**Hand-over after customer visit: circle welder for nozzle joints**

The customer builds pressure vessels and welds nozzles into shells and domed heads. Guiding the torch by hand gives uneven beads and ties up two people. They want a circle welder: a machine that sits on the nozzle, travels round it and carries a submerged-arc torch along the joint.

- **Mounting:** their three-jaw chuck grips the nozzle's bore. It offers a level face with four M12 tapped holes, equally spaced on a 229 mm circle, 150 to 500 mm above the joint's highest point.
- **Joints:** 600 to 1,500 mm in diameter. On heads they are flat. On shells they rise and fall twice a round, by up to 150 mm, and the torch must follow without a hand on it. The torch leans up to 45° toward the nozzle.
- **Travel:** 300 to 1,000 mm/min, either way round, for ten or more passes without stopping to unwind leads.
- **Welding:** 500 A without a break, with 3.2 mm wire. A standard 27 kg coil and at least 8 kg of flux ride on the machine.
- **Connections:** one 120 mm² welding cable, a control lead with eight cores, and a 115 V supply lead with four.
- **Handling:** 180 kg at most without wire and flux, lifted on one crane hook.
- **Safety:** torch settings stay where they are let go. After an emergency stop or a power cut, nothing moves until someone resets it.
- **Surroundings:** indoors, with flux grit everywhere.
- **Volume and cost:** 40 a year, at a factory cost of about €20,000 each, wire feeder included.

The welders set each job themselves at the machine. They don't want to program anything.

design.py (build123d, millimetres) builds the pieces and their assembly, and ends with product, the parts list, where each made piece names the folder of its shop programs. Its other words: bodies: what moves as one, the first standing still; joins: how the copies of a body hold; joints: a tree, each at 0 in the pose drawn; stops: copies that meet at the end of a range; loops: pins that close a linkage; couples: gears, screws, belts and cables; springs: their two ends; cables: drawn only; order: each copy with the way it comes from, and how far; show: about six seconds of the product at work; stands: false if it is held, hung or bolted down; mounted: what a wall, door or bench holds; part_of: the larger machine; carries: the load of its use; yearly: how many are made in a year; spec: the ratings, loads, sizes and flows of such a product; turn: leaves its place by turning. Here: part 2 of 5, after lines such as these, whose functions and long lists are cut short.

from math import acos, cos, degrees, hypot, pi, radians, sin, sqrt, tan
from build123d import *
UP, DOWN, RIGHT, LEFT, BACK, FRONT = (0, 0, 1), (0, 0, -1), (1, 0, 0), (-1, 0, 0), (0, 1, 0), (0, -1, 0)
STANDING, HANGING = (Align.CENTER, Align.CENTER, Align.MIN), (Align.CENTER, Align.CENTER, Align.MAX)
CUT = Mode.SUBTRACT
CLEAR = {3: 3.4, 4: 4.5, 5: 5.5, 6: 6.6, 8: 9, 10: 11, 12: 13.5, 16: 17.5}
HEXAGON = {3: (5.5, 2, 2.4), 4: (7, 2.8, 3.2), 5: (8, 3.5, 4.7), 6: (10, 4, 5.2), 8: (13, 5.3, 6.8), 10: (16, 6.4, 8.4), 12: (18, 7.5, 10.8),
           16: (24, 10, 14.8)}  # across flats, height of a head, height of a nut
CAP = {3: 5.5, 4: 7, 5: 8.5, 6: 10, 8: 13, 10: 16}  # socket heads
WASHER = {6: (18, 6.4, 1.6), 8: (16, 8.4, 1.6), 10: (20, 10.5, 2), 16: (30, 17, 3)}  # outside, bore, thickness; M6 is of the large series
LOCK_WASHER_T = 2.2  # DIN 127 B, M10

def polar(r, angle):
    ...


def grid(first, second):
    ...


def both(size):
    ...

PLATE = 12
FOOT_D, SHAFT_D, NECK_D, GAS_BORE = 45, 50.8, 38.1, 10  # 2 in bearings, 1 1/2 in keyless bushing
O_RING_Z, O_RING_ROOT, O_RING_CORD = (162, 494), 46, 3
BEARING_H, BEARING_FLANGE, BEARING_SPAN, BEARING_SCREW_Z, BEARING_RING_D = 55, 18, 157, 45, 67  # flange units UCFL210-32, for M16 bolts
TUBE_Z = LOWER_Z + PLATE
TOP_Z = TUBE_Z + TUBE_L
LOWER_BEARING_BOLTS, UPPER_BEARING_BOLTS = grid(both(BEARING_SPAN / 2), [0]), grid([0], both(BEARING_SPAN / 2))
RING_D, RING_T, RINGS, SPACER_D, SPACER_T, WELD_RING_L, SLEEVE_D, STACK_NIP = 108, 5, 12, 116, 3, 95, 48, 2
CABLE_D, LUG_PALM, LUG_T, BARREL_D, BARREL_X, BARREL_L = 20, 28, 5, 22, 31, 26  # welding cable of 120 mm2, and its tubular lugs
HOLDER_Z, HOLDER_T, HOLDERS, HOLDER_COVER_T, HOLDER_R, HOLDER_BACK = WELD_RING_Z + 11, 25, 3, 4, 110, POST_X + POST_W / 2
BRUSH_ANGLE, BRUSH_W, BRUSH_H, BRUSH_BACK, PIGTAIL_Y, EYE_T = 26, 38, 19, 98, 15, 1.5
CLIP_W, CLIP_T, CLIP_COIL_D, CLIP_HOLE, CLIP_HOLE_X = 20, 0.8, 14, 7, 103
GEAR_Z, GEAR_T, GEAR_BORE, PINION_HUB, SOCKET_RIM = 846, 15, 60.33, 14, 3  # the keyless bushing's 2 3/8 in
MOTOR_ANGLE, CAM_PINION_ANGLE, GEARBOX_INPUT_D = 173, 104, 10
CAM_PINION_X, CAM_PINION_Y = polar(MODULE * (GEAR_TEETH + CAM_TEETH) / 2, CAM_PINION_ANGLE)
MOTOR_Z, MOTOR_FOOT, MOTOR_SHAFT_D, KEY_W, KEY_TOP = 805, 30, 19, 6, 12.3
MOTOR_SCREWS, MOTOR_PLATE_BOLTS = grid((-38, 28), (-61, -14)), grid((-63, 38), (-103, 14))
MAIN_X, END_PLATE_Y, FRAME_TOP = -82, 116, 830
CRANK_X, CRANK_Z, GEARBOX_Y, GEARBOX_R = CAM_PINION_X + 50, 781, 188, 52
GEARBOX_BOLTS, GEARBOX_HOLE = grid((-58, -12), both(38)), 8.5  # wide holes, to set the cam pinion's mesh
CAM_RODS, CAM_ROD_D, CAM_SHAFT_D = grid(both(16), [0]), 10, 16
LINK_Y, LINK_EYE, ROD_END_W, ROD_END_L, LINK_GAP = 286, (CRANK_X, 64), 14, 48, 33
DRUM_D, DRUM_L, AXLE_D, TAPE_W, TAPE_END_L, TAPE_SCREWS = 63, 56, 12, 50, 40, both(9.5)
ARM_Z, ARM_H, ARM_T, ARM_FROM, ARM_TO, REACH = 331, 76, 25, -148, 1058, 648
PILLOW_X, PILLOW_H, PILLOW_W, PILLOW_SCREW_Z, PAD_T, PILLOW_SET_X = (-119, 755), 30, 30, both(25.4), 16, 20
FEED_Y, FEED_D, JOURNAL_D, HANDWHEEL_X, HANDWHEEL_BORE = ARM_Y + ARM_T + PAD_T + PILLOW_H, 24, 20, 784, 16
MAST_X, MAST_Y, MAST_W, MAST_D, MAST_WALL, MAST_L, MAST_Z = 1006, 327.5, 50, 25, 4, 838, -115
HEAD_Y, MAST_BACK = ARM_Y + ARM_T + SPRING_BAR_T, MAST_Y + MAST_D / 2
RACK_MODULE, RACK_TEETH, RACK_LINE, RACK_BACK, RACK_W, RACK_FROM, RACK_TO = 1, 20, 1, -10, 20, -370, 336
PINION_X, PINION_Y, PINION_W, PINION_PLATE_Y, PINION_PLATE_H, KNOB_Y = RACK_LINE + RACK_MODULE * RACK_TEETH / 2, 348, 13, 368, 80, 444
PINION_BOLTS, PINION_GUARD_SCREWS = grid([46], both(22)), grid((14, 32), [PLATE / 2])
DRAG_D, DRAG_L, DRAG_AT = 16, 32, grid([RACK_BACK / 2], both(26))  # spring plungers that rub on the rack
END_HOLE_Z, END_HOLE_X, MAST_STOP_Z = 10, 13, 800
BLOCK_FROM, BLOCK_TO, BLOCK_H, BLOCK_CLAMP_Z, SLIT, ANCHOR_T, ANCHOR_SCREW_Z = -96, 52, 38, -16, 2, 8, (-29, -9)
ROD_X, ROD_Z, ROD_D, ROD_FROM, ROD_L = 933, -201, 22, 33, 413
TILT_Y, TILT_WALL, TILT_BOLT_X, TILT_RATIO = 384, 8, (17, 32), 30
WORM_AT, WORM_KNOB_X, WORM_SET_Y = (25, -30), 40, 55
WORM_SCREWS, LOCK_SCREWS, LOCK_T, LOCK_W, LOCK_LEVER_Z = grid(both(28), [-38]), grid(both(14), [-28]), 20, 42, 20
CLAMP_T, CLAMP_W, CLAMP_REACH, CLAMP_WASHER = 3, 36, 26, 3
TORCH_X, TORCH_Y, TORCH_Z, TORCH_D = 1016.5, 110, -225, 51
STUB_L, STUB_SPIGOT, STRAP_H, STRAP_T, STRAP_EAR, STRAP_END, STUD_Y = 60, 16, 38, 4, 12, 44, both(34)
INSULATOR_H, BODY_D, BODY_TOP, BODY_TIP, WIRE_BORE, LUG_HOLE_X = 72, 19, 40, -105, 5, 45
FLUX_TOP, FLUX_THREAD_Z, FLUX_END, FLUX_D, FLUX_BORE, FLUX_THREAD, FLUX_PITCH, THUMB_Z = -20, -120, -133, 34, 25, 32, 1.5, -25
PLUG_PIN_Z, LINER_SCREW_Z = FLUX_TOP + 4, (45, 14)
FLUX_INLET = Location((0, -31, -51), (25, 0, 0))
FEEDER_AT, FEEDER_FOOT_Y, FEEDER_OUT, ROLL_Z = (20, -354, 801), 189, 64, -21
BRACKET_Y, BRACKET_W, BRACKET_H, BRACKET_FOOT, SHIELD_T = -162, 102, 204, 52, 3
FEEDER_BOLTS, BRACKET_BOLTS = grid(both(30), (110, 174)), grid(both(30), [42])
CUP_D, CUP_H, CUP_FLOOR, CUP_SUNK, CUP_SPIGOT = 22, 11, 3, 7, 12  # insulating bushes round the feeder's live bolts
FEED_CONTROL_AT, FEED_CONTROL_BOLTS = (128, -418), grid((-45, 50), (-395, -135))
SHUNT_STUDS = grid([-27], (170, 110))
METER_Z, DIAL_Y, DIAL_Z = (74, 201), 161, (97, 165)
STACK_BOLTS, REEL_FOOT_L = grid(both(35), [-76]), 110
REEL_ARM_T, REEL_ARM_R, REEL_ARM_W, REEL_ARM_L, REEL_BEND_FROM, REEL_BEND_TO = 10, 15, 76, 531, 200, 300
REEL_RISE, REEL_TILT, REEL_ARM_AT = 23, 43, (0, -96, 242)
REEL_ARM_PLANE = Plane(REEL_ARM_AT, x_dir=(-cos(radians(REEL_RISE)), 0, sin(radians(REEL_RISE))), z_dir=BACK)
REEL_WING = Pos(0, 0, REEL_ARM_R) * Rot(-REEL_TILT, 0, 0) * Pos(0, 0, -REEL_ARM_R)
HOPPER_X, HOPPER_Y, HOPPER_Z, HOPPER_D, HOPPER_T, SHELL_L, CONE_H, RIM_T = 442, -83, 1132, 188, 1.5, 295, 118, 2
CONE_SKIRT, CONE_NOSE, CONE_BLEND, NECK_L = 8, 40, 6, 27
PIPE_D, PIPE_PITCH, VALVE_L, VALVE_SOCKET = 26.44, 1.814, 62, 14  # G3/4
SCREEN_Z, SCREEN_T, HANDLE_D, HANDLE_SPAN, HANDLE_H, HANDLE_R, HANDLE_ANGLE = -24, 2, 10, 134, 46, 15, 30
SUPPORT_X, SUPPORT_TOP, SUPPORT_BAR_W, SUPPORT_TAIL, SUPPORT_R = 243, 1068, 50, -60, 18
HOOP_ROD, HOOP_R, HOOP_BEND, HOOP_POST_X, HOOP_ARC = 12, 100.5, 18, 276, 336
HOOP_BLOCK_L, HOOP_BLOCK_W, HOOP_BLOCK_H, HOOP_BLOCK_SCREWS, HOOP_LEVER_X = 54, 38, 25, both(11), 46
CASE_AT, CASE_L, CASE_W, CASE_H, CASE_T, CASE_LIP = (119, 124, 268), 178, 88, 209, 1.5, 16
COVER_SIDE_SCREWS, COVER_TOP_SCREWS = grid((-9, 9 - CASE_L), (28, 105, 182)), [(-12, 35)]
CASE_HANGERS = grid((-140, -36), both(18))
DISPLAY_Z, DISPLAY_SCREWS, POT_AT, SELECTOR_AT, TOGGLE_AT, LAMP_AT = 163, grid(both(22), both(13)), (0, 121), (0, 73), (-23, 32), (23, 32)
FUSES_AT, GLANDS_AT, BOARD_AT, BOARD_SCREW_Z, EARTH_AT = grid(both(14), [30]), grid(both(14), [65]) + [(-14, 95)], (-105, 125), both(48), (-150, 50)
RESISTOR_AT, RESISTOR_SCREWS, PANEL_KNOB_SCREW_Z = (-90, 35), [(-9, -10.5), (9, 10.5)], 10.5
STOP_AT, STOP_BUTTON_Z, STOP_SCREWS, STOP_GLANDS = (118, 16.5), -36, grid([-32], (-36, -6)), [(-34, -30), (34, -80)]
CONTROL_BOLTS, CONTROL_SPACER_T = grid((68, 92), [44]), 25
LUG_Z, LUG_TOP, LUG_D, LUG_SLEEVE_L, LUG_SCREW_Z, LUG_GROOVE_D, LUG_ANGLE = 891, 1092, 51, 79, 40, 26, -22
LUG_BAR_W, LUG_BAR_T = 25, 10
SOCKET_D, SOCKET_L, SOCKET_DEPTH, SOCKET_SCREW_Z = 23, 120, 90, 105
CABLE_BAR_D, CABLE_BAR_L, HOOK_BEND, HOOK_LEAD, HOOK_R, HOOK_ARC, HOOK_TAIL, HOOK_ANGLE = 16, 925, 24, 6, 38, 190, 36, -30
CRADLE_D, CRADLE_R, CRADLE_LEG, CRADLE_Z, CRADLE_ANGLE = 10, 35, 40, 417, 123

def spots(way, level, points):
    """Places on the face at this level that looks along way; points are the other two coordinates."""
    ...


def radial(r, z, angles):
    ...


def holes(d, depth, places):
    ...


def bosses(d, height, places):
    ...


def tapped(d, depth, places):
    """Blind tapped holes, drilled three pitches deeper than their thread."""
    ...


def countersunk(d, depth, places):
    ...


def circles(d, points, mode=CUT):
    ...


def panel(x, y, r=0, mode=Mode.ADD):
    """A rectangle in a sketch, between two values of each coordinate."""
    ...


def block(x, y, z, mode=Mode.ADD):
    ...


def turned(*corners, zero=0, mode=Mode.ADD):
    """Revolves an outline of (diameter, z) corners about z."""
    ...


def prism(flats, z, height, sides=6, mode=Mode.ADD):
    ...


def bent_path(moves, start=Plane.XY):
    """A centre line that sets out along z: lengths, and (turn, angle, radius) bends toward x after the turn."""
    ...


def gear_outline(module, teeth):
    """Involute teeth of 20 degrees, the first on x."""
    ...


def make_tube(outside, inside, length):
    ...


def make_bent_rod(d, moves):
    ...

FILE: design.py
def make_rack_pinion():  # cut on its shaft
    collar, thread, end = PINION_PLATE_Y - 2, PINION_PLATE_Y + PLATE - 1, KNOB_Y + 22
    with BuildPart() as pinion:
        extrude(gear_outline(RACK_MODULE, RACK_TEETH), PINION_W)
        turned((0, PINION_Y + PINION_W), (16, PINION_Y + PINION_W), (16, collar), (12, collar), (12, thread + 34), (10, thread + 35),
               (10, end - 1), (8, end), (0, end), zero=PINION_Y)
    return pinion.part

def make_pinion_post():
    length = PINION_PLATE_Y - HEAD_Y - PLATE
    with BuildPart() as post:
        block(both(10), (0, length), both(30))
        holes(CLEAR[6], length, spots(BACK, length, [(0, z) for _, z in PINION_BOLTS]))
    return post.part


def make_pinion_plate():
    with BuildPart() as plate:
        with BuildSketch(Plane.XZ):
            panel((-21, 56), both(PINION_PLATE_H / 2), 3)
            circles(CLEAR[6], PINION_BOLTS)
            circles(DRAG_D, DRAG_AT)
            circles(16, [(PINION_X, 0)])
        extrude(amount=-PLATE)
        tapped(4, 9, spots(UP, PINION_PLATE_H / 2, PINION_GUARD_SCREWS))
    return plate.part


def make_pinion_guard():
    with BuildPart() as plate:
        with BuildSketch():
            panel((4, 60), (-19, PLATE), 5)
            circles(CLEAR[4], PINION_GUARD_SCREWS)
        extrude(amount=3)
    return plate.part


def make_mast_block():
    clamp = (ROD_X - MAST_X, BLOCK_CLAMP_Z)  # a spare split clamp for a second rod
    with BuildPart() as body:
        block((BLOCK_FROM, BLOCK_TO), both(MAST_D / 2), (-BLOCK_H, 0))
        with BuildSketch():
            RectangleRounded(MAST_W - 2 * MAST_WALL - 0.2, MAST_D - 2 * MAST_WALL - 0.2, 2)  # plugs the mast
        extrude(amount=2 * END_HOLE_Z)
        holes(6, MAST_D, spots(FRONT, -MAST_D / 2, grid(both(END_HOLE_X), [END_HOLE_Z])))
        holes(19, MAST_D, spots(FRONT, -MAST_D / 2, [clamp]))
        holes(CLEAR[5], BLOCK_H, spots(UP, 0, [(BLOCK_FROM + 6, 0)]))
        block((BLOCK_FROM, clamp[0]), both(MAST_D), (BLOCK_CLAMP_Z - SLIT / 2, BLOCK_CLAMP_Z + SLIT / 2), CUT)
        tapped(6, 14, spots(DOWN, -BLOCK_H, [(clamp[0] + x, 0) for x in TILT_BOLT_X]))
        tapped(5, 14, spots(RIGHT, BLOCK_TO, grid([0], ANCHOR_SCREW_Z)))
    return body.part


def make_tape_anchor():
    with BuildPart() as plate:
        with BuildSketch(Plane.YZ):
            panel(both(TAPE_W / 2), (-BLOCK_H, 0), 6)
            circles(5, grid(TAPE_SCREWS, [-BLOCK_H / 2]))
        extrude(amount=ANCHOR_T)
        countersunk(5, ANCHOR_T, spots(RIGHT, ANCHOR_T, grid([0], ANCHOR_SCREW_Z)))
    return plate.part


# Torch mount and torch

def make_tilt_bracket():
    top = MAST_Z - BLOCK_H - ROD_Z
    with BuildPart() as angle:
        with BuildSketch(Plane.YZ.offset(-37)):
            panel((-75, 0), (top - 100, top))
            panel((-75, -TILT_WALL), (top - 100, top - TILT_WALL), mode=CUT)
        extrude(amount=78)
        holes(CLEAR[6], TILT_WALL, spots(UP, top, grid(TILT_BOLT_X, [MAST_Y - TILT_Y])))
        holes(CLEAR[5], TILT_WALL, spots(BACK, 0, WORM_SCREWS + LOCK_SCREWS))
        holes(ROD_D + 1, TILT_WALL, spots(BACK, 0, [(0, 0)]))
    return angle.part


def make_lock_block():
    with BuildPart() as body:
        with BuildSketch(Plane.XZ):
            panel(both(LOCK_W / 2), (-36, 28))
            Circle(ROD_D / 2 + 0.025, mode=CUT)
            panel(both(SLIT / 2), (0, 28), mode=CUT)
            circles(CLEAR[5], LOCK_SCREWS)
        extrude(amount=LOCK_T)
        holes(6, LOCK_W, spots(LEFT, -LOCK_W / 2, [(-LOCK_T / 2, LOCK_LEVER_Z)]))
        holes(CLEAR[6], LOCK_W / 2, spots(LEFT, -LOCK_W / 2, [(-LOCK_T / 2, LOCK_LEVER_Z)]))
    return body.part


def make_torch_rod():
    with BuildPart() as rod:
        Cylinder(ROD_D / 2, ROD_L, align=STANDING)
    return rod.part


def make_rod_clamp():  # wraps a rod that lies along y
    r = ROD_D / 2
    with BuildPart() as clamp:
        with BuildSketch(Plane.XZ):
            with Locations((50, 0)):
                SlotCenterToCenter(100, 2 * (r + CLAMP_T))
                SlotCenterToCenter(100, 2 * r, mode=CUT)
        extrude(amount=CLAMP_W / 2, both=True)
        with BuildSketch():
            panel((-2 * r, CLAMP_REACH), both(CLAMP_W / 2))
            circles(CLAMP_W, [(CLAMP_REACH, 0)], Mode.ADD)
            circles(8.2, [(CLAMP_REACH, 0)])  # the clamps swivel on their bolt
        extrude(amount=2 * r, both=True, mode=Mode.INTERSECT)
    return clamp.part


def make_torch_holder():
    with BuildPart() as plate:
        with BuildSketch(Plane.YZ):
            Rectangle(2 * STRAP_END - 4, STRAP_H)
            Circle(STUB_SPIGOT / 2, mode=CUT)
            circles(6, grid(STUD_Y, [0]))
        extrude(amount=PLATE)
    return plate.part


def make_holder_stub():
    spigot = STUB_SPIGOT + 0.04
    with BuildPart() as stub:
        turned((0, -STUB_L), (ROD_D - 1, -STUB_L), (ROD_D, 0.5 - STUB_L), (ROD_D, 0), (spigot, 0), (spigot, 10.5), (spigot - 1, 11.5), (0, 11.5))
    return stub.part


def strap_line():
    """The middle of the V-strap's thickness, before its corners are rounded."""
    apex, ear = (TORCH_D + STRAP_T) / sqrt(2), STRAP_EAR + STRAP_T / 2
    return [(ear, -STRAP_END), (ear, ear - apex), (apex, 0), (ear, apex - ear), (ear, STRAP_END)]


def make_torch_strap():
    with BuildPart() as strap:
        with BuildSketch():
            with BuildLine():
                FilletPolyline(*strap_line(), radius=1.5 * STRAP_T)
            trace(line_width=STRAP_T)
        extrude(amount=STRAP_H / 2, both=True)
        with BuildSketch(Plane.YZ):
            RectangleRounded(2 * STRAP_END, STRAP_H, 8)
            circles(CLEAR[6], grid(STUD_Y, [0]))
        extrude(amount=TORCH_D, mode=Mode.INTERSECT)
    return strap.part


def make_torch_insulator():
    h, bore = INSULATOR_H, BODY_D + 0.2
    with BuildPart() as body:
        turned((bore, 0), (48, 0), (48, 15), (TORCH_D, 15), (TORCH_D, h - 12), (47, h - 12), (47, h - 8), (TORCH_D, h - 8), (TORCH_D, h),
               (12.5, h), (12.5, BODY_TOP + 1), (bore, BODY_TOP + 1))
    return body.part


def make_torch_adaptor():
    with BuildPart() as adaptor:
        turned((WIRE_BORE, -47), (10, -47), (12, -46), (12, 0), (25, 0), (25, 21), (13, 21), (13, 6), (WIRE_BORE, 6))
        holes(5, 12, radial(12.5, LINER_SCREW_Z[1], [135]))
    return adaptor.part


def make_torch_body():
    with BuildPart() as body:
        with Locations((0, 0, BODY_TIP)):
            add(make_tube(BODY_D, WIRE_BORE, BODY_TOP - BODY_TIP))
        tapped(12, 19, spots(UP, BODY_TOP, [(0, 0)]))
        tapped(10, 15, spots(DOWN, BODY_TIP, [(0, 0)]))
        holes(3, 4.5, radial(BODY_D / 2, PLUG_PIN_Z, [90]))
    return body.part


def make_torch_lug():
    with BuildPart() as lug:
        with BuildSketch():
            panel((-16, 61), both(12.5))
            Circle(BODY_D / 2 + 0.05, mode=CUT)
            circles(13, [(LUG_HOLE_X, 0)])  # for the welding cable
        extrude(amount=-PLATE)
    return lug.part


def make_torch_plug():
    bore, shank = BODY_D - 0.05, FLUX_BORE - 0.1
    with BuildPart() as plug:
        turned((bore, -24), (shank, -24), (shank, 0), (32, 0), (32, -PLATE - FLUX_TOP), (bore, -PLATE - FLUX_TOP))
        holes(3, 16, radial(16, PLUG_PIN_Z - FLUX_TOP, [90]))  # pinned, for it gets hot
    return plug.part


def flux_body_casting(stock=0):
    """Before it is bored; stock is left on both ends and on the thread."""
    with BuildPart() as casting:
        with BuildSketch(Plane(FLUX_INLET)):
            Circle(15.5)
            panel(both(15.5), (0, 34))
        extrude(amount=-72)
        block(both(30), (0, 60), (-160, 0), CUT)
        block(both(30), both(60), (-160, FLUX_THREAD_Z + 6), CUT)
        turned((0, FLUX_TOP + stock), (38, FLUX_TOP + stock), (38, FLUX_TOP - 10), (FLUX_D, FLUX_TOP - 10), (FLUX_D, FLUX_END - stock), (0, FLUX_END - stock))
    return casting.part

def make_flux_body():
    relief = FLUX_THREAD - 2.4
    with BuildPart() as body:
        add(flux_body_casting())
        turned((FLUX_THREAD - 2, FLUX_END), (40, FLUX_END), (40, FLUX_THREAD_Z), (relief, FLUX_THREAD_Z), (relief, FLUX_THREAD_Z - 3),
               (FLUX_THREAD, FLUX_THREAD_Z - 3), (FLUX_THREAD, FLUX_END + 1), mode=CUT)
        holes(FLUX_BORE, 140, spots(UP, 0, [(0, 0)]))
        add(FLUX_INLET * make_revolved((0, 0), (25, 0), (25, -20), (19, -21.8), (19, -66), (0, -66)), mode=CUT)  # takes the hose
        holes(5, 19, radial(19, THUMB_Z, [180]))
    return body.part


def make_flux_cone():
    with BuildPart() as cone:
        turned((23, 0), (30, 0), (30, -2), (27, -2), (27, -9), (19, -26), (16, -26), (23, -9))
    return cone.part


def make_cone_nut():
    with BuildPart() as nut:
        prism(36, -5, 16)
        holes(FLUX_THREAD, 13, spots(UP, 11, [(0, 0)]))
        holes(27.3, 16, spots(UP, 11, [(0, 0)]))
    return nut.part


# Wire feed and reel

def make_feeder_bracket():
    with BuildPart() as plate:
        with BuildSketch(Plane.XZ):
            panel(both(BRACKET_W / 2), (0, BRACKET_H))
            circles(CUP_SPIGOT + 0.5, FEEDER_BOLTS)
        extrude(amount=-PLATE)
        holes(CUP_D + 0.5, CUP_SUNK, spots(BACK, PLATE, FEEDER_BOLTS))
    return plate.part


def make_bracket_foot():
    with BuildPart() as plate:
        with BuildSketch():
            panel(both(BRACKET_W / 2), (PLATE, PLATE + BRACKET_FOOT))
            circles(CLEAR[8], BRACKET_BOLTS)
        extrude(amount=PLATE)
    return plate.part


def make_feeder_insulator():
    with BuildPart() as plate:
        with BuildSketch(Plane.XZ):
            panel(both(BRACKET_W / 2), (BRACKET_H - 114, BRACKET_H))
            circles(CUP_SPIGOT + 0.5, FEEDER_BOLTS)
        extrude(amount=SHIELD_T)
    return plate.part


def make_insulating_bush():  # a cup for the bolt's washer and head, whose spigot reaches into the insulator
    bore, room, end = WASHER[8][1], WASHER[8][0] + 1, CUP_SUNK - PLATE - SHIELD_T + 0.5
    return make_revolved((bore, end), (CUP_SPIGOT, end), (CUP_SPIGOT, 0), (CUP_D, 0), (CUP_D, CUP_H), (room, CUP_H), (room, CUP_FLOOR), (bore, CUP_FLOOR))


def make_feeder_adaptor():
    with BuildPart() as adaptor:
        turned((WIRE_BORE, -20), (14, -20), (16, -19), (16, -3), (13, -3), (13, 0), (48, 0), (48, 5), (41, 5), (41, 57),
               (13, 57), (13, 27), (WIRE_BORE, 27))
        holes(6, 20, radial(20.5, LINER_SCREW_Z[0], [90]))
    return adaptor.part


def make_control_plate():
    with BuildPart() as plate:
        with BuildSketch():
            panel((-72, 74), (FEED_CONTROL_AT[1], -52), 2)
            circles(CLEAR[10], STACK_BOLTS)
            circles(CLEAR[8], FEED_CONTROL_BOLTS)
        extrude(amount=PLATE)
    return plate.part


def make_reel_foot():
    with BuildPart() as plate:
        with BuildSketch():
            panel(both(REEL_FOOT_L / 2 + 5), (HOPPER_Y - 26, HOPPER_Y + 25), 3)
            circles(CLEAR[10], STACK_BOLTS)
        extrude(amount=PLATE)
    return plate.part


def reel_arm_root():
    """Corners of the arm's upright part, from the bend round to the foot and back to the bend."""
    foot = [REEL_ARM_PLANE.to_local_coords(Vector(x, 0, TUBE_Z + 3 * PLATE + z)) for x, z in ((1, 24), (1, 0), (-1, 0)) for x in [x * REEL_FOOT_L / 2]]
    return [(REEL_BEND_TO, 0), (REEL_BEND_TO - 20, 60), (REEL_BEND_FROM - 60, 60), *[(p.X, p.Y) for p in foot], (REEL_BEND_FROM - 50, 0), (REEL_BEND_FROM, 0)]


def make_reel_arm():
    with BuildPart() as arm:
        with BuildSketch():
            Polygon(*reel_arm_root(), align=None)
        extrude(amount=REEL_ARM_T, dir=DOWN)
        with BuildSketch(Plane.XZ):
            panel((REEL_BEND_FROM, REEL_BEND_TO), (-REEL_ARM_T, 0))
        revolve(axis=Axis((0, 0, REEL_ARM_R), LEFT), revolution_arc=REEL_TILT)
        with BuildSketch(Plane(REEL_WING)):
            panel((REEL_BEND_FROM, REEL_ARM_L), (-REEL_ARM_W, 0))
            circles(REEL_ARM_W, [(REEL_ARM_L, -REEL_ARM_W / 2)], Mode.ADD)
            circles(CLEAR[16], [(REEL_ARM_L, -REEL_ARM_W / 2)])
        extrude(amount=-REEL_ARM_T)
    return arm.part


def make_reel_washer():
    return make_tube(100, CLEAR[16], 6)


# Flux hopper

SUPPORT_PATH = [SUPPORT_X - PLATE / 2 - SUPPORT_R - SUPPORT_TAIL, (0, 90, SUPPORT_R), SUPPORT_TOP - TUBE_Z - 1.5 * PLATE - SUPPORT_R]
HOOP_TURN = degrees(acos(HOOP_BEND / (HOOP_R + HOOP_BEND)))
HOOP_PATH = [HOPPER_Z - HOOP_ROD / 2 - HOOP_BEND - SUPPORT_TOP + HOOP_BLOCK_H, (0, 90, HOOP_BEND),
             HOPPER_X - HOOP_POST_X - HOOP_BEND - sqrt(HOOP_R * (HOOP_R + 2 * HOOP_BEND)), (90, HOOP_TURN, HOOP_BEND), (180, HOOP_ARC, HOOP_R)]
HANDLE_PATH = [HANDLE_H - HANDLE_R, (0, 90, HANDLE_R), HANDLE_SPAN - 2 * HANDLE_R, (0, 90, HANDLE_R), HANDLE_H - HANDLE_R]
SUPPORT_START = Plane((SUPPORT_TAIL, 0, PLATE / 2), x_dir=UP, z_dir=RIGHT)


def make_hopper_support():
    with BuildPart() as bar:
        with BuildSketch(SUPPORT_START):
            Rectangle(PLATE, SUPPORT_BAR_W)
        sweep(path=bent_path(SUPPORT_PATH, SUPPORT_START))
        holes(CLEAR[10], PLATE, spots(UP, PLATE, [(x, y - HOPPER_Y) for x, y in STACK_BOLTS]))
        holes(CLEAR[6], PLATE, spots(RIGHT, SUPPORT_X, grid(HOOP_BLOCK_SCREWS, [SUPPORT_TOP - HOOP_BLOCK_H / 2 - TUBE_Z - PLATE])))
    return bar.part


def make_hoop_block():
    post, lever = HOOP_POST_X - SUPPORT_X, spots(FRONT, -HOOP_BLOCK_W / 2, [(HOOP_LEVER_X, 0)])
    with BuildPart() as body:
        with BuildSketch():
            panel((0, HOOP_BLOCK_L), both(HOOP_BLOCK_W / 2))
            circles(HOOP_ROD, [(post, 0)])
            panel((post, HOOP_BLOCK_L), both(SLIT / 2), mode=CUT)
        extrude(amount=HOOP_BLOCK_H / 2, both=True)
        holes(6, HOOP_BLOCK_W, lever)
        holes(CLEAR[6], HOOP_BLOCK_W / 2, lever)
        tapped(6, 15, spots(LEFT, 0, grid(HOOP_BLOCK_SCREWS, [0])))
    return body.part


def make_hopper_hoop():
    return make_bent_rod(HOOP_ROD, HOOP_PATH)


def make_hopper_shell():  # rolled, with a welded seam
    return make_tube(HOPPER_D, HOPPER_D - 2 * HOPPER_T, SHELL_L)


def cone_inside():
    """The inside of the hopper's cone as (radius, z), from the hole in its nose to its mouth."""
    r = HOPPER_D / 2 - HOPPER_T
    with BuildLine() as line:
        FilletPolyline((12.5, HOPPER_T), (CONE_NOSE / 2 - 2, HOPPER_T), (r, CONE_H - CONE_SKIRT), (r, CONE_H), radius=CONE_BLEND)
    return line.wire()


def make_hopper_cone():
    with BuildPart() as cone:
        with BuildSketch(Plane.XZ):
            with BuildLine():
                offset(cone_inside(), HOPPER_T, side=Side.RIGHT)
            make_face()
        revolve(axis=Axis.Z)
    return cone.part


def make_hopper_neck():
    end = -NECK_L - VALVE_SOCKET + 1
    with BuildPart() as neck:
        turned((19, HOPPER_T), (24.8, HOPPER_T), (24.8, 0), (29, 0), (29, -14), (23.5, -14), (23.5, -18), (PIPE_D, -18),
               (PIPE_D, end + 1.2), (PIPE_D - 2.4, end), (19, end))
    return neck.part


def make_hopper_rim():
    return make_tube(216, HOPPER_D - 2 * HOPPER_T, RIM_T)


def make_screen_ledge():
    return make_tube(HOPPER_D - 2 * HOPPER_T - 0.2, 168, RIM_T)


def make_screen():
    feet = [polar(HANDLE_SPAN / 2, HANDLE_ANGLE + a) for a in (0, 180)]
    slots = [(x, y + x % 2 * 9) for x, y in grid(range(-66, 67, 11), range(-72, 73, 18))]
    with BuildPart() as screen:
        with BuildSketch():
            Circle(HOPPER_D / 2 - HOPPER_T - 1.5)
            circles(CLEAR[5], feet)
            with Locations(*[(x, y) for x, y in slots if hypot(x, abs(y) + 7) < 82 and all(abs(x - a) > 7 or abs(y - b) > 13 for a, b in feet)]):
                SlotOverall(15, 5, rotation=90, mode=CUT)
        extrude(amount=SCREEN_T)
    return screen.part


def make_screen_handle():
    with BuildPart() as handle:
        add(make_bent_rod(HANDLE_D, HANDLE_PATH))
        tapped(5, 11, spots(DOWN, 0, [(0, 0), (HANDLE_SPAN, 0)]))
    return handle.part


# Rotation control

def make_control_hanger():
    with BuildPart() as plate:
        with BuildSketch() as outline:
            panel((52, 102), (-31, 168))
            panel((-36, 102), (92, 168))
            fillet(outline.vertices(), 3)
            circles(8, CONTROL_BOLTS)
            circles(6, [(CASE_AT[0] + x, CASE_AT[1] + y) for x, y in CASE_HANGERS])
            circles(CLEAR[6], [(STOP_AT[0] + x, STOP_AT[1] + y) for x, y in STOP_SCREWS])
        extrude(amount=PLATE)
    return plate.part


def make_control_spacer():
    with BuildPart() as bar:
        block((56, 104), (29, 59), (0, CONTROL_SPACER_T))
        holes(CLEAR[8], CONTROL_SPACER_T, spots(DOWN, 0, CONTROL_BOLTS))
    return bar.part


def make_control_case():
    t, w, z0, z1 = CASE_T, CASE_W / 2, CASE_T, CASE_H - CASE_T
    with BuildPart() as case:
        with BuildSketch(Plane.XY.offset(z0)):
            panel((-CASE_L, 0), both(w), 2 * t)
            panel((t - CASE_L, -t), both(w - t), t, CUT)
            panel((CASE_LIP - CASE_L, -CASE_LIP), (-w, 0), mode=CUT)
        extrude(amount=z1 - z0)
        for z in (z0, z1):
            block((4 - CASE_L, -4), (0, w), (z - 5, z + 5), CUT)  # reliefs for the top and bottom lips
            for y in ((-w, 4 - w), (w - 4, w)):
                block(both(CASE_L), y, (z - 2, z + 2), CUT)  # clears the cover's bends and the punch
        with BuildSketch(Plane.YZ.offset(-6)):
            panel((0, w), (z0, z1), 2 * t)
            panel((0, w - t), (z0 + t, z1 - t), t, CUT)
            panel((0, w - CASE_LIP), (z0, z1), mode=CUT)
        extrude(amount=12 - CASE_L)
        for y in {y for _, y in CASE_HANGERS}:
            block((-CASE_L, t - CASE_L), (y - 7, y + 7), (z1 - 4, z1), CUT)  # passes the hanger screws as the case slides out forward
        holes(10.2, t, spots(RIGHT, 0, [POT_AT, SELECTOR_AT, LAMP_AT]))
        holes(12.2, t, spots(RIGHT, 0, [TOGGLE_AT]) + spots(LEFT, -CASE_L, FUSES_AT))
        holes(16.2, t, spots(LEFT, -CASE_L, GLANDS_AT))
        block((-t, 0), both(17), (DISPLAY_Z - 10, DISPLAY_Z + 10), CUT)
        holes(CLEAR[3], t, spots(RIGHT, 0, [(y, DISPLAY_Z + z) for y, z in DISPLAY_SCREWS]) + spots(BACK, w, [(RESISTOR_AT[0] + x, RESISTOR_AT[1] + z) for x, z in RESISTOR_SCREWS]))
        holes(CLEAR[4], t, spots(BACK, w, [EARTH_AT] + [(BOARD_AT[0], BOARD_AT[1] + z) for z in BOARD_SCREW_Z]))
        holes(2.7, t, spots(FRONT, -w, COVER_SIDE_SCREWS) + spots(UP, z1, COVER_TOP_SCREWS) + spots(DOWN, z0, COVER_TOP_SCREWS))
    return case.part


def make_control_cover():
    t, w = CASE_T, CASE_W / 2
    with BuildPart() as cover:
        with BuildSketch(Plane.YZ):
            panel((-w - t, 2 * w), (0, CASE_H), 2 * t)
            panel((-w, 2 * w), (t, CASE_H - t), t, CUT)
            panel((w, 2 * w), (0, CASE_H), mode=CUT)
        extrude(amount=-CASE_L)
        holes(4, t, spots(FRONT, -w - t, COVER_SIDE_SCREWS) + spots(UP, CASE_H, COVER_TOP_SCREWS) + spots(DOWN, 0, COVER_TOP_SCREWS))
        holes(CLEAR[6], t, spots(UP, CASE_H, CASE_HANGERS))
    return cover.part


# Lifting lug and cable bar

LUG_R = (LUG_D + LUG_BAR_T) / 2
LUG_LEG = LUG_TOP - LUG_Z - LUG_R - LUG_BAR_T / 2
LUG_PATH, LUG_START = [LUG_LEG, (0, 180, LUG_R), LUG_LEG], Plane((0, -LUG_R, 0), x_dir=BACK, z_dir=UP)
CABLE_BAR_PATH = [CABLE_BAR_L, (HOOK_ANGLE, 90, HOOK_BEND), HOOK_LEAD, (90, HOOK_ARC, HOOK_R), HOOK_TAIL]
CRADLE_PATH = [CRADLE_LEG, (0, 180, CRADLE_R), CRADLE_LEG]


def make_lug_sleeve():
    with BuildPart() as sleeve:
        add(make_tube(LUG_D, NECK_D + 0.9, LUG_SLEEVE_L))
        holes(10, LUG_D, radial(LUG_D / 2, LUG_SCREW_Z, [90]))  # tapped, so that the screws are held right up to the shaft's groove
    return sleeve.part


def make_lug_strap():
    with BuildPart() as strap:
        with BuildSketch(LUG_START):
            Rectangle(LUG_BAR_T, LUG_BAR_W)
        sweep(path=bent_path(LUG_PATH, LUG_START))
        holes(10, 2 * LUG_D, radial(LUG_D, LUG_SCREW_Z, [90]))
    return strap.part


def make_bar_socket():
    bore, floor = CABLE_BAR_D + 0.2, SOCKET_L - SOCKET_DEPTH
    with BuildPart() as socket:
        turned((10, 0), (SOCKET_D, 0), (SOCKET_D, SOCKET_L), (bore, SOCKET_L), (bore, floor), (10, floor - 1.9))
        holes(CLEAR[6], SOCKET_D / 2, radial(SOCKET_D / 2, SOCKET_SCREW_Z, [180]))
    return socket.part


def make_cable_bar():
    return make_bent_rod(CABLE_BAR_D, CABLE_BAR_PATH)


def make_cable_cradle():
    return make_bent_rod(CRADLE_D, CRADLE_PATH)


# Fasteners

def make_bolt(d, length):
    flats, head, _ = HEXAGON[d]
    with BuildPart() as bolt:
        prism(flats, 0, head)
        Cylinder(d / 2, length, align=HANGING)
    return bolt.part


def make_socket_screw(d, length, kind="cap"):
    with BuildPart() as screw:
        Cylinder(d / 2, length, align=HANGING)
        if kind == "cap":
            Cylinder(CAP[d] / 2, d, align=STANDING)
        elif kind == "countersunk":
            Cone(d / 2, 1.12 * d, 0.62 * d, align=HANGING)
        elif kind == "button":
            turned((0, 0), (1.9 * d, 0), (1.7 * d, 0.22 * d), (0.8 * d, 0.55 * d), (0, 0.55 * d))
        prism(0.55 * d, screw.part.bounding_box().max.Z, -d / 2, mode=CUT)
    return screw.part


def make_nut(d, height=None, flats=None):
    with BuildPart() as nut:
        prism(flats or HEXAGON[d][0], 0, height or HEXAGON[d][2])
        Cylinder(d / 2, 4 * d, mode=CUT)
    return nut.part


def make_washer(d):
    return make_tube(*WASHER[d])


def make_lock_washer():  # pressed flat
    with BuildPart() as washer:
        add(make_tube(18.1, 10.2, LOCK_WASHER_T))
        block((0, 10), both(0.25), (0, LOCK_WASHER_T), CUT)
    return washer.part


def make_channel_nut(d, side, height):  # too wide to turn in its tube
    with BuildPart() as nut:
        Box(side, side, height, align=STANDING)
        Cylinder(d / 2, 4 * d, mode=CUT)
    return nut.part


def make_stud(d, length):
    with BuildPart() as stud:
        Cylinder(d / 2, length, align=HANGING)
    return stud.part


def make_wing_nut():
    with BuildPart() as nut:
        Cone(6, 4.8, 7.8, align=STANDING)
        with BuildSketch(Plane.XZ):
            Polygon((4, 2), (15, 11), (15, 15.6), (9, 15.6), (4, 7.8), align=None)
            mirror(about=Plane.YZ)
        extrude(amount=1.2, both=True)
        Cylinder(3, 40, mode=CUT)
    return nut.part


def make_revolved(*corners):
    with BuildPart() as part:
        turned(*corners)
    return part.part


def make_o_ring():
    with BuildPart() as ring:
        Torus((O_RING_ROOT + O_RING_CORD) / 2, O_RING_CORD / 2)
    return ring.part


def make_star_knob(d, lobes, hub_d, hub_h, grip_h, bore, depth, set_screw=0, notch=0.42):
    with BuildPart() as knob:
        with BuildSketch(Plane.XY.offset(hub_h)) as star:
            Circle(d / 2)
            with PolarLocations(0.5 * d + 0.06 * d * notch, lobes, 180 / lobes):
                Circle(notch * d / 2, mode=CUT)
            fillet(star.vertices(), notch * d / 16)
        extrude(amount=grip_h)
        Cylinder(hub_d / 2, hub_h, align=STANDING)
        holes(bore, depth, spots(DOWN, 0, [(0, 0)]))
        if set_screw:
            holes(set_screw, hub_d / 2, radial(hub_d / 2, hub_h / 2, [0]))
    return knob.part


def make_clamping_lever(stud):
    with BuildPart() as lever:
        turned((0, -stud), (6, -stud), (6, 0), (11, 0), (11, 4), (14, 5), (13, 22), (0, 22))
        with BuildSketch(Plane.XZ):
            Polygon((0, 13), (42, 27), (42, 32), (0, 21), align=None)
        extrude(amount=4, both=True)
    return lever.part


# Bearings, wheels and springs

def make_flange_bearing():
    with BuildPart() as housing:
        with BuildSketch():
            Circle(58)
            circles(40, LOWER_BEARING_BOLTS, Mode.ADD)
            make_hull()
            circles(19, LOWER_BEARING_BOLTS)
        extrude(amount=BEARING_FLANGE)
        Cylinder(54, 40, align=STANDING)
        turned((0, 0), (68, 0), (68, 9.95), (90.1, 9.95), (90.1, 34.05), (68, 34.05), (68, 40), (0, 40), mode=CUT)
    return housing.part


def make_flange_bearing_ring():
    d = BEARING_RING_D
    with BuildPart() as ring:
        turned((SHAFT_D, 3), (d, 3), (d, 10), (90, 10), (90, 34), (d, 34), (d, BEARING_H), (SHAFT_D, BEARING_H))
        holes(8, d / 2, radial(d / 2, BEARING_SCREW_Z, [90]))
    return ring.part


def make_pillow_block():  # its shaft lies along z, its base toward -y
    with BuildPart() as housing:
        with BuildSketch():
            Circle(29)
            panel(both(ARM_H / 2), (-PILLOW_H, -PILLOW_H + 12))
            make_hull()
        extrude(amount=PILLOW_W / 2, both=True)
        turned((0, -15), (46, -15), (46, -11), (33, -11), (33, -6.05), (40.1, -6.05), (40.1, 6.05), (33, 6.05), (33, 11), (46, 11), (46, 15), (0, 15), mode=CUT)
        holes(8, 16, spots(FRONT, -PILLOW_H, grid(PILLOW_SCREW_Z, [0])))
        bosses(5, 9, radial(28, 0, [125]))  # grease nipple
    return housing.part


def make_pillow_ring():
    with BuildPart() as ring:
        turned((JOURNAL_D, -16), (32, -16), (32, -6), (40, -6), (40, 6), (32, 6), (32, 25), (JOURNAL_D, 25))
        holes(6, 16, radial(16, PILLOW_SET_X, [90]))
    return ring.part

def make_v_wheel(wheel):
    d, root, w, bore = wheel["d"], wheel["root"], wheel["w"] / 2, wheel["bore"]
    side = [(bore, w), (bore + 6, w), (bore + 6, w - 1), (root - 4, w - 1), (root - 4, w), (d, w), (d, (d - root) / 2)]
    return make_revolved(*side, (root, 0), *[(a, -z) for a, z in side[::-1]])


def make_wheel_bush(wheel, body, flats=0):  # eccentric, to set the play; drawn concentric
    w, hole = wheel["w"] / 2, wheel["bolt"] + 0.2
    with BuildPart() as bush:
        turned((hole, w), (wheel["bore"], w), (wheel["bore"], -w), (wheel["bore"] + 6, -w), (wheel["bore"] + 6, -w - 1), (body, -w - 1),
               (body, -w - wheel["stand"]), (hole, -w - wheel["stand"]))
        if flats:
            prism(flats, -w - wheel["stand"], wheel["stand"] - 2)
            Cylinder(hole / 2, 4 * wheel["w"], mode=CUT)
    return bush.part


def make_spring_drum():
    z0, z1, bore, flange = 0.5, 0.5 + DRUM_L, AXLE_D + 0.2, DRUM_D + 5
    return make_revolved((bore, z0), (flange, z0), (flange, z0 + 2.5), (DRUM_D, z0 + 2.5), (DRUM_D, z1 - 2.5), (flange, z1 - 2.5), (flange, z1), (bore, z1))


def make_spring_tape(t, length):  # the length that is paid out; it pulls evenly off its spool, and doesn't stretch
    with BuildPart() as tape:
        Box(t, TAPE_W, length, align=STANDING)
    return tape.part


def make_tape_end(t):
    with BuildPart() as end:
        with BuildSketch(Plane.YZ) as outline:
            Rectangle(TAPE_W, TAPE_END_L)
            fillet(outline.vertices().group_by(Axis.Y)[0], 12)
            circles(CLEAR[5], grid(TAPE_SCREWS, [0]))
        extrude(amount=t / 2, both=True)
    return end.part


def make_drag_plunger():  # its pin is pressed in by 4 of its 5 mm, with 87 N
    with BuildPart() as plunger:
        turned((0, 0), (6, 0), (7.5, 1), (DRAG_D - 3, 1), (DRAG_D, 2.5), (DRAG_D, DRAG_L + 1), (0, DRAG_L + 1))
        prism(5, DRAG_L + 1, -5, mode=CUT)
    return plunger.part


def make_rod_end():
    with BuildPart() as eye:
        bosses(28, 10.5, spots(BACK, -5.25, [(0, 0)]))
        turned((0, -10), (10, -10), (10, -ROD_END_L), (0, -ROD_END_L))
        Sphere(9.55, mode=CUT)
    return eye.part


def make_rod_end_ball():
    with BuildPart() as ball:
        Sphere(9.52)
        Box(20, ROD_END_W, 20, mode=Mode.INTERSECT)
        holes(10, 20, spots(BACK, 10, [(0, 0)]))
    return ball.part


def make_keyless_bushing():
    with BuildPart() as bushing:
        prism(61, 0, 13)
        turned((0, 0), (65, 0), (69, 1.5), (69, 11), (63, 13), (0, 13), mode=Mode.INTERSECT)
        Cylinder(GEAR_BORE / 2, 31, align=HANGING)
        prism(54, 13, 16, 8)
        Cylinder(NECK_D / 2, 100, mode=CUT)
    return bushing.part


# Drive units

def shaft_seat(d, depth, place):
    holes(d + 0.1, depth, [place])
    holes(d + 8.1, 10.1, [place * Pos(0, 0, -9.95)])


def make_unit_shaft(d, inside, outside, flat=None):
    with BuildPart() as shaft:
        turned((0, -inside), (d, -inside), (d, -20), (d + 8, -20), (d + 8, -10), (d, -10), (d, outside), (0, outside))
        if flat:
            block((flat, d), both(d), (2, outside), CUT)
    return shaft.part


def worm_and_wheel(module, teeth, starts, centres):
    """A unit's gears, both about z: a right-hand worm with a gap on x, and the middle slice of its wheel"""
    pitch, r = pi * module, centres - module * teeth / 2
    gap = pitch / 4 + 0.5 * starts * module / (r - module) + 0.1
    with BuildSketch(Plane.XZ) as section:
        Polygon(*[(r + x * module, s * (gap + x * module * tan(radians(20)))) for x, s in ((-1.25, -1), (1.05, -1), (1.05, 1), (-1.25, 1))], align=None)
    groove = Solid.sweep(section.sketch.face(), Edge.make_helix(starts * pitch, starts * pitch, r), is_frenet=True)
    worm = Solid.make_cylinder(r + module, 3 * pitch, Plane.XY.offset(-1.5 * pitch))
    for k in range(-starts - 2, 3):
        worm -= Pos(0, 0, k * pitch) * groove
    with BuildPart() as wheel:
        extrude(gear_outline(module, teeth), 1, both=True)
    return worm, wheel.part


def make_geared_shaft(shaft, gear, place):
    with BuildPart() as geared:
        add(shaft)
        add(place * gear)
    return geared.part


def make_motor():
    can = (-20, -33)
    with BuildPart() as motor:
        block((-52, MOTOR_FOOT), (-52, 42), (-75, 0))
        fillet(motor.edges().filter_by(Axis.Z).group_by(Axis.X)[0], 14)
        bosses(76, 42, spots(FRONT, -51, [can]))
        with BuildPart() as body:
            bosses(100, 159, spots(FRONT, -92, [can]))
            fillet(body.edges().group_by(Axis.Y)[0], 8)
            bosses(102, 32, spots(FRONT, -210, [can]))
            with BuildSketch(Plane.XY.offset(can[1])):
                panel((can[0] - 19, can[0] + 19), (-246, -210), 8)
            extrude(amount=53, both=True)
            bosses(32, 2, spots(UP, can[1] + 53, [(can[0], -229)]))  # brush cap
            bosses(8, 14, spots(LEFT, can[0] - 48, [(-225, can[1])]))  # lead-out
        shaft_seat(MOTOR_SHAFT_D, 31, Pos())
        holes(6, 16, spots(RIGHT, MOTOR_FOOT, MOTOR_SCREWS))
    return motor.part


def make_motor_shaft():
    top = GEAR_Z + GEAR_T + 1 - MOTOR_Z
    with BuildPart() as shaft:
        add(make_unit_shaft(MOTOR_SHAFT_D - 0.02, 30, top))
        block((0, KEY_TOP - 0.2), both(KEY_W / 2 - 0.01), (top - 32, top))
    return shaft.part


def make_gearbox():
    with BuildPart() as box:
        block((MAIN_X + PLATE - CRANK_X, GEARBOX_R), (-72, 0), (-GEARBOX_R, FRAME_TOP - CRANK_Z))
        fillet(box.edges().filter_by(Axis.Y), 5)
        worm_x, worm_y = CAM_PINION_X - CRANK_X, CAM_PINION_Y - GEARBOX_Y
        shaft_seat(CAM_SHAFT_D, 61, spots(BACK, 0, [(0, 0)])[0])
        shaft_seat(GEARBOX_INPUT_D, 76, Pos(worm_x, worm_y, FRAME_TOP - CRANK_Z))
        holes(34, 40, spots(UP, 20, [(worm_x, worm_y)]))
        holes(85, 6, spots(BACK, worm_y + 3, [(0, 0)]))
        holes(6, 14, spots(LEFT, MAIN_X + PLATE - CRANK_X, GEARBOX_BOLTS))
    return box.part


def make_worm_unit():
    with BuildPart() as box:
        block((-36, 33), (0, 50), (-52, 34))
        fillet(box.edges().filter_by(Axis.Y), 4)
        holes(36.1, 50, spots(BACK, 50, [(0, 0)]))
        holes(49, 10.1, spots(BACK, WORM_AT[0] + 5.05, [(0, 0)]))
        shaft_seat(10, 46, spots(RIGHT, 33, [WORM_AT])[0])
        holes(19, 18, spots(RIGHT, 9, [WORM_AT]))
        holes(5, 14, spots(FRONT, 0, WORM_SCREWS + LOCK_SCREWS))
    return box.part


def make_worm_hub(wheel):
    with BuildPart() as hub:
        turned((0, 1), (36, 1), (36, 20), (40, 20), (40, 30), (36, 30), (36, 60), (0, 60))
        add(Pos(0, 0, WORM_AT[0]) * wheel)
        holes(ROD_D, 60, spots(UP, 60, [(0, 0)]))
        holes(6, 18, radial(18, WORM_SET_Y, [0]))
    return hub.part


# Feeder, its control and the reel

FEEDER_HOLES = spots(BACK, FEEDER_FOOT_Y, [(x, z + TOP_Z - PLATE - FEEDER_AT[2]) for x, z in FEEDER_BOLTS])
FEED_CONTROL_HOLES = spots(DOWN, 0, [(x - FEED_CONTROL_AT[0], y - FEED_CONTROL_AT[1]) for x, y in FEED_CONTROL_BOLTS])


def make_feeder():
    case, column = [(0, -19)], [(0, 107)]
    with BuildPart() as feeder:
        block((-67, FEEDER_OUT), (-25, 39), (-70, 47))
        block((-57, 54), (-25, 28), (-70, 47), CUT)
        bosses(108, 43, spots(BACK, 39, case))
        bosses(92, 50, spots(BACK, 82, case))
        for d, z, h in ((66, -103, 60), (112, -111, 8), (106, -142, 31), (120, -151, 9)):
            bosses(d, h, spots(UP, z, column))
        bosses(95, 135, spots(DOWN, -151, [(0, 123)]))  # its motor
        block(both(18), (150, FEEDER_FOOT_Y - 10), (-150, -112))
        block(both(44), (FEEDER_FOOT_Y - 10, FEEDER_FOOT_Y), (-204, -110))
        block((22, 54), (-21, 28), (-45, 40))  # idler arm, idler and wire guides
        block((-6, 22), (-21, -13), (8, 36))
        bosses(40, 41, spots(BACK, -13, [(0, -ROLL_Z)]))
        bosses(16, 35, spots(RIGHT, -57, [(0, 0)]))
        bosses(44, 5, spots(LEFT, -67, [(0, 0)]))  # wire straightener
        block((-175, -72), (-14, 10), (-14, 16))
        block((-205, -165), (-20, 36), (-10, 26))
        bosses(46, 11, spots(FRONT, -20, [(-190, 11)]))
        holes(WIRE_BORE, 270, spots(RIGHT, FEEDER_OUT, [(0, 0)]))
        holes(16, 22, spots(RIGHT, FEEDER_OUT, [(0, 0)]))
        holes(8, 10, FEEDER_HOLES)
        holes(4, 8, spots(FRONT, -25, grid((-62, 59), (-59, 36))))
        holes(6, 10, spots(RIGHT, -57, grid([-3], (-30, 34))))
        shaft_seat(16, 31, spots(FRONT, 28, [(0, ROLL_Z)])[0])
    return feeder.part


def make_feed_roll():
    with BuildPart() as roll:
        add(make_unit_shaft(16, 30, 17))
        turned((0, 17), (40, 17), (40, 26), (37, 28), (40, 30), (40, 41), (0, 41))
    return roll.part


def make_booted_control(*outline):
    """A button or toggle of the feed control, on its hexagon nut."""
    with BuildPart() as control:
        prism(outline[0][0] + 3, 0, 4)
        turned((0, 4), *outline)
    return control.part


def make_feed_control():
    w, h = 308, 256
    with BuildPart() as box:
        for x, y, z in (((-197, -109), (0, w), (0, h)), ((-107, -53), (1, w - 1), (0, h - 1)), ((-53, 0), (0, w), (-7, h + 3))):
            with BuildSketch(Plane.YZ.offset(x[0])):
                panel(y, z, 3)
            extrude(amount=x[1] - x[0])
        block((-110, -106), (3, w - 3), (3, h - 3))
        block((-192, -126), (0, w - 5), (38, h - 31), CUT)  # the open bay for its leads
        bosses(26, 10, spots(BACK, w, SHUNT_STUDS))
        holes(8, 15, FEED_CONTROL_HOLES)
        with Locations(*[(0, 65, z) for z in METER_Z]):
            add(make_meter())
        bosses(14, 5, spots(FRONT, 0, [(-18, 128)]))  # the door's latch
        block((0, 1), (127, 304), (1, 250))
        with Locations(*spots(RIGHT, 1, [(DIAL_Y, 222)])):
            add(make_revolved((0, 0), (44, 0), (44, 2), (41, 3), (30, 3), (30, 1), (28, 1), (26, 4), (0, 4)))  # pilot lamp in its bezel
        for place in spots(RIGHT, 1, grid([DIAL_Y], DIAL_Z)):
            with Locations(place):
                add(make_star_knob(30, 8, 46, 4, 20, 6, 1, notch=0.2))
            with BuildSketch(Plane(place)):
                with PolarLocations(27, 11, -150, 330):
                    Rectangle(5, 0.8)
            extrude(amount=-0.4, mode=CUT)
        with Locations(*spots(RIGHT, 1, [(279, 115), (279, 76), (242, 34), (191, 34)])):
            add(make_booted_control((18, 4), (18, 8), (16, 8), (16, 13), (12, 16), (0, 16)))  # push buttons
        with Locations(*spots(RIGHT, 1, [(279, 155)])):
            add(make_booted_control((12, 4), (12, 8), (5, 8), (6.5, 21), (4, 23), (0, 23)))  # toggle
        block((-102, -66), (0, 1), (10, 195))  # sockets
        for z, d in ((177, 26), (130, 30), (75, 28), (32, 33)):
            bosses(d, 14, spots(FRONT, 0, [(-84, z)]))
            holes(d - 4, 6, spots(FRONT, -14, [(-84, z)]))
            bosses(2.5, 4, spots(FRONT, -8, [(-84 + a, z + b) for a, b in grid(both(4), both(4))]))
    return box.part


def make_meter():
    with BuildPart() as meter:
        with BuildSketch(Plane.YZ):
            RectangleRounded(116, 102, 9)
        extrude(amount=16)
        fillet(meter.edges().group_by(Axis.X)[-1], 2)
        with BuildSketch(Plane.YZ.offset(16)):
            panel(both(52), (-17, 45), 6)
        extrude(amount=-2, mode=CUT)
        with BuildSketch(Plane.YZ.offset(14)):
            with Locations((0, -32)):
                Circle(59.5)
                Circle(58.5, mode=CUT)
                panel(both(60), (-60, 43), mode=CUT)
                with PolarLocations(62, 11, 48, 92.4):
                    Rectangle(6, 0.8)
                with PolarLocations(42, 1, 132):
                    Rectangle(38, 1)
        extrude(amount=-0.4, mode=CUT)
    return meter.part


def make_reel_spindle():
    return make_revolved((0, -34), (16, -34), (16, 0), (56, 0), (56, 14), (25, 14), (25, 110.2), (40, 110.2), (40, 122), (0, 122))


def make_reel():
    with BuildPart() as reel:
        turned((25.2, 14.1), (70, 14.1), (70, 44), (50, 50), (50, 110), (25.2, 110))
        turned((260, 38), (290, 38), (310, 48), (424, 48), (424, 52), (308, 52), (288, 42), (260, 42))
        turned((276, 150), (292, 150), (310, 138), (424, 138), (424, 142), (312, 142), (294, 154), (276, 154))
        with BuildSketch(Plane.XY.offset(38)):
            with PolarLocations(83, 4, 45):
                Rectangle(106, 32)
        extrude(amount=4)
        for a in range(45, 360, 90):
            with BuildSketch(Plane.XZ.rotated((0, 0, a))):  # the arms that the coil sits on
                Polygon((22, 84), (128, 100), (128, 40), (143, 40), (143, 152), (128, 152), (128, 122), (22, 106), align=None)
            extrude(amount=6, both=True)
        with PolarLocations(184, 12, 15):
            with Locations(Pos(0, 0, 142), Pos(0, 0, 48) * Rot(180, 0, 0)):
                Cone(23, 17, 8, align=STANDING)
        bosses(6, 88, spots(UP, 51, [polar(200, a) for a in range(0, 360, 90)]))
        bosses(20, 50, radial(22, 80, [0]))
        with Locations(*radial(70, 80, [0])):
            add(make_star_knob(42, 10, 24, 2, 46, 6, 1, notch=0.14))  # the grip that locks the arms
    return reel.part


# Flux valve

def make_valve():
    with BuildPart() as body:
        turned((0, -21), (34, -21), (40, -15), (40, 6), (42, 6), (42, 15), (38, 17), (0, 17))  # the body, and its screwed end
        prism(32, -VALVE_L / 2, VALVE_L)
        bosses(16, 31, spots(BACK, 0, [(0, 0)]))
        Cylinder(10, VALVE_L, mode=CUT)
        holes(PIPE_D, VALVE_SOCKET, spots(UP, VALVE_L / 2, [(0, 0)]) + spots(DOWN, -VALVE_L / 2, [(0, 0)]))
        Sphere(15.15, mode=CUT)
        holes(8.2, 31, spots(BACK, 31, [(0, 0)]))
    return body.part


def make_valve_lever():
    with BuildPart() as lever:
        Sphere(15)
        bosses(8, 40, spots(BACK, 0, [(0, 0)]))
        Cylinder(10, 40, mode=CUT)
        with BuildSketch(Plane.YZ):
            Polygon((31.3, 10), (31.3, -18), (52, -42), (52, -120), (56, -120), (56, -41), (34.3, -16), (34.3, 10), align=None)
        extrude(amount=10, both=True)
        with BuildSketch(Plane.XZ.offset(-51)) as grip:
            panel(both(11), (-133, -60))
            fillet(grip.vertices().group_by(Axis.Y)[0], 10.5)
        extrude(amount=-6)
        with Locations(*spots(BACK, 34.3, [(0, 0)])):
            add(make_nut(8, 5))
    return lever.part


def make_hose_barb():
    ridges = [corner for z in (-40, -50, -60) for corner in ((18.5, z), (20.5, z))]
    return make_revolved((16, 12), (PIPE_D, 12), (PIPE_D, 0), (29, 0), (29, -22), (18.5, -30), *ridges, (18.5, -70), (16, -70))


# Electrical parts

def make_socket(shell, screw):
    with BuildPart() as socket:
        with BuildSketch():
            RectangleRounded(2 * screw + 8, 2 * screw + 8, 4)
            circles(CLEAR[3], grid(both(screw), both(screw)))
        extrude(amount=3)
        turned((0, -GEAR_T), (shell - 7, -GEAR_T), (shell - 7, 0), (shell, 0), (shell, 25), (shell - 3, 25), (shell - 3, 16), (0, 16))
        bosses(2, 7, spots(UP, 16, [polar(shell / 4, a) for a in range(0, 360, 40 if shell > 25 else 90)]))
    return socket.part


def make_brush():
    with BuildPart() as brush:
        block((45, BRUSH_BACK), both(BRUSH_W / 2), (CLIP_T, CLIP_T + BRUSH_H))
        Cylinder(RING_D / 2, 50, mode=CUT)
    return brush.part


def make_brush_cartridge(length):  # its head seats, and its sprung tip rides on a ring
    return make_revolved((0, 0), (3.2, 0), (3.2, 8), (5, 8), (5, length), (7, length), (7, length + 2), (3, length + 2), (3, length + 4), (0, length + 4))


def make_brush_spring():  # a clip whose coil rolls in after the brush and presses it with 22 kPa until it is worn
    end, coil = HOLDER_R + 8, spots(BACK, -CLIP_W / 2, [(BRUSH_BACK + CLIP_COIL_D / 2, (CLIP_T + CLIP_COIL_D) / 2)])
    with BuildPart() as clip:
        block((RING_D / 2 + 6, end), both(CLIP_W / 2), (0, CLIP_T))
        block((end - CLIP_T, end), both(CLIP_W / 2), (0, 12))
        with Locations(*coil):
            add(make_tube(CLIP_COIL_D, CLIP_COIL_D - 2 * CLIP_T, CLIP_W))
        with BuildSketch(Plane.XZ):  # its barb
            Polygon((CLIP_HOLE_X - 2.8, 0), (CLIP_HOLE_X + 2.8, -0.6), (CLIP_HOLE_X + 2.8, 0), align=None)
        extrude(amount=2, both=True)
    return clip.part


def make_cable_lug(angled):
    with BuildPart() as lug:
        with BuildSketch():
            Circle(LUG_PALM / 2)
            panel((0, BARREL_X), both(BARREL_D / 2 - 1))
            Circle(5.25, mode=CUT)
        extrude(amount=LUG_T)
        bosses(BARREL_D, BARREL_L, spots(UP, 0, [(BARREL_X, 0)]) if angled else spots(RIGHT, BARREL_X - 4, [(0, BARREL_D / 2 + 0.5)]))
    return lug.part
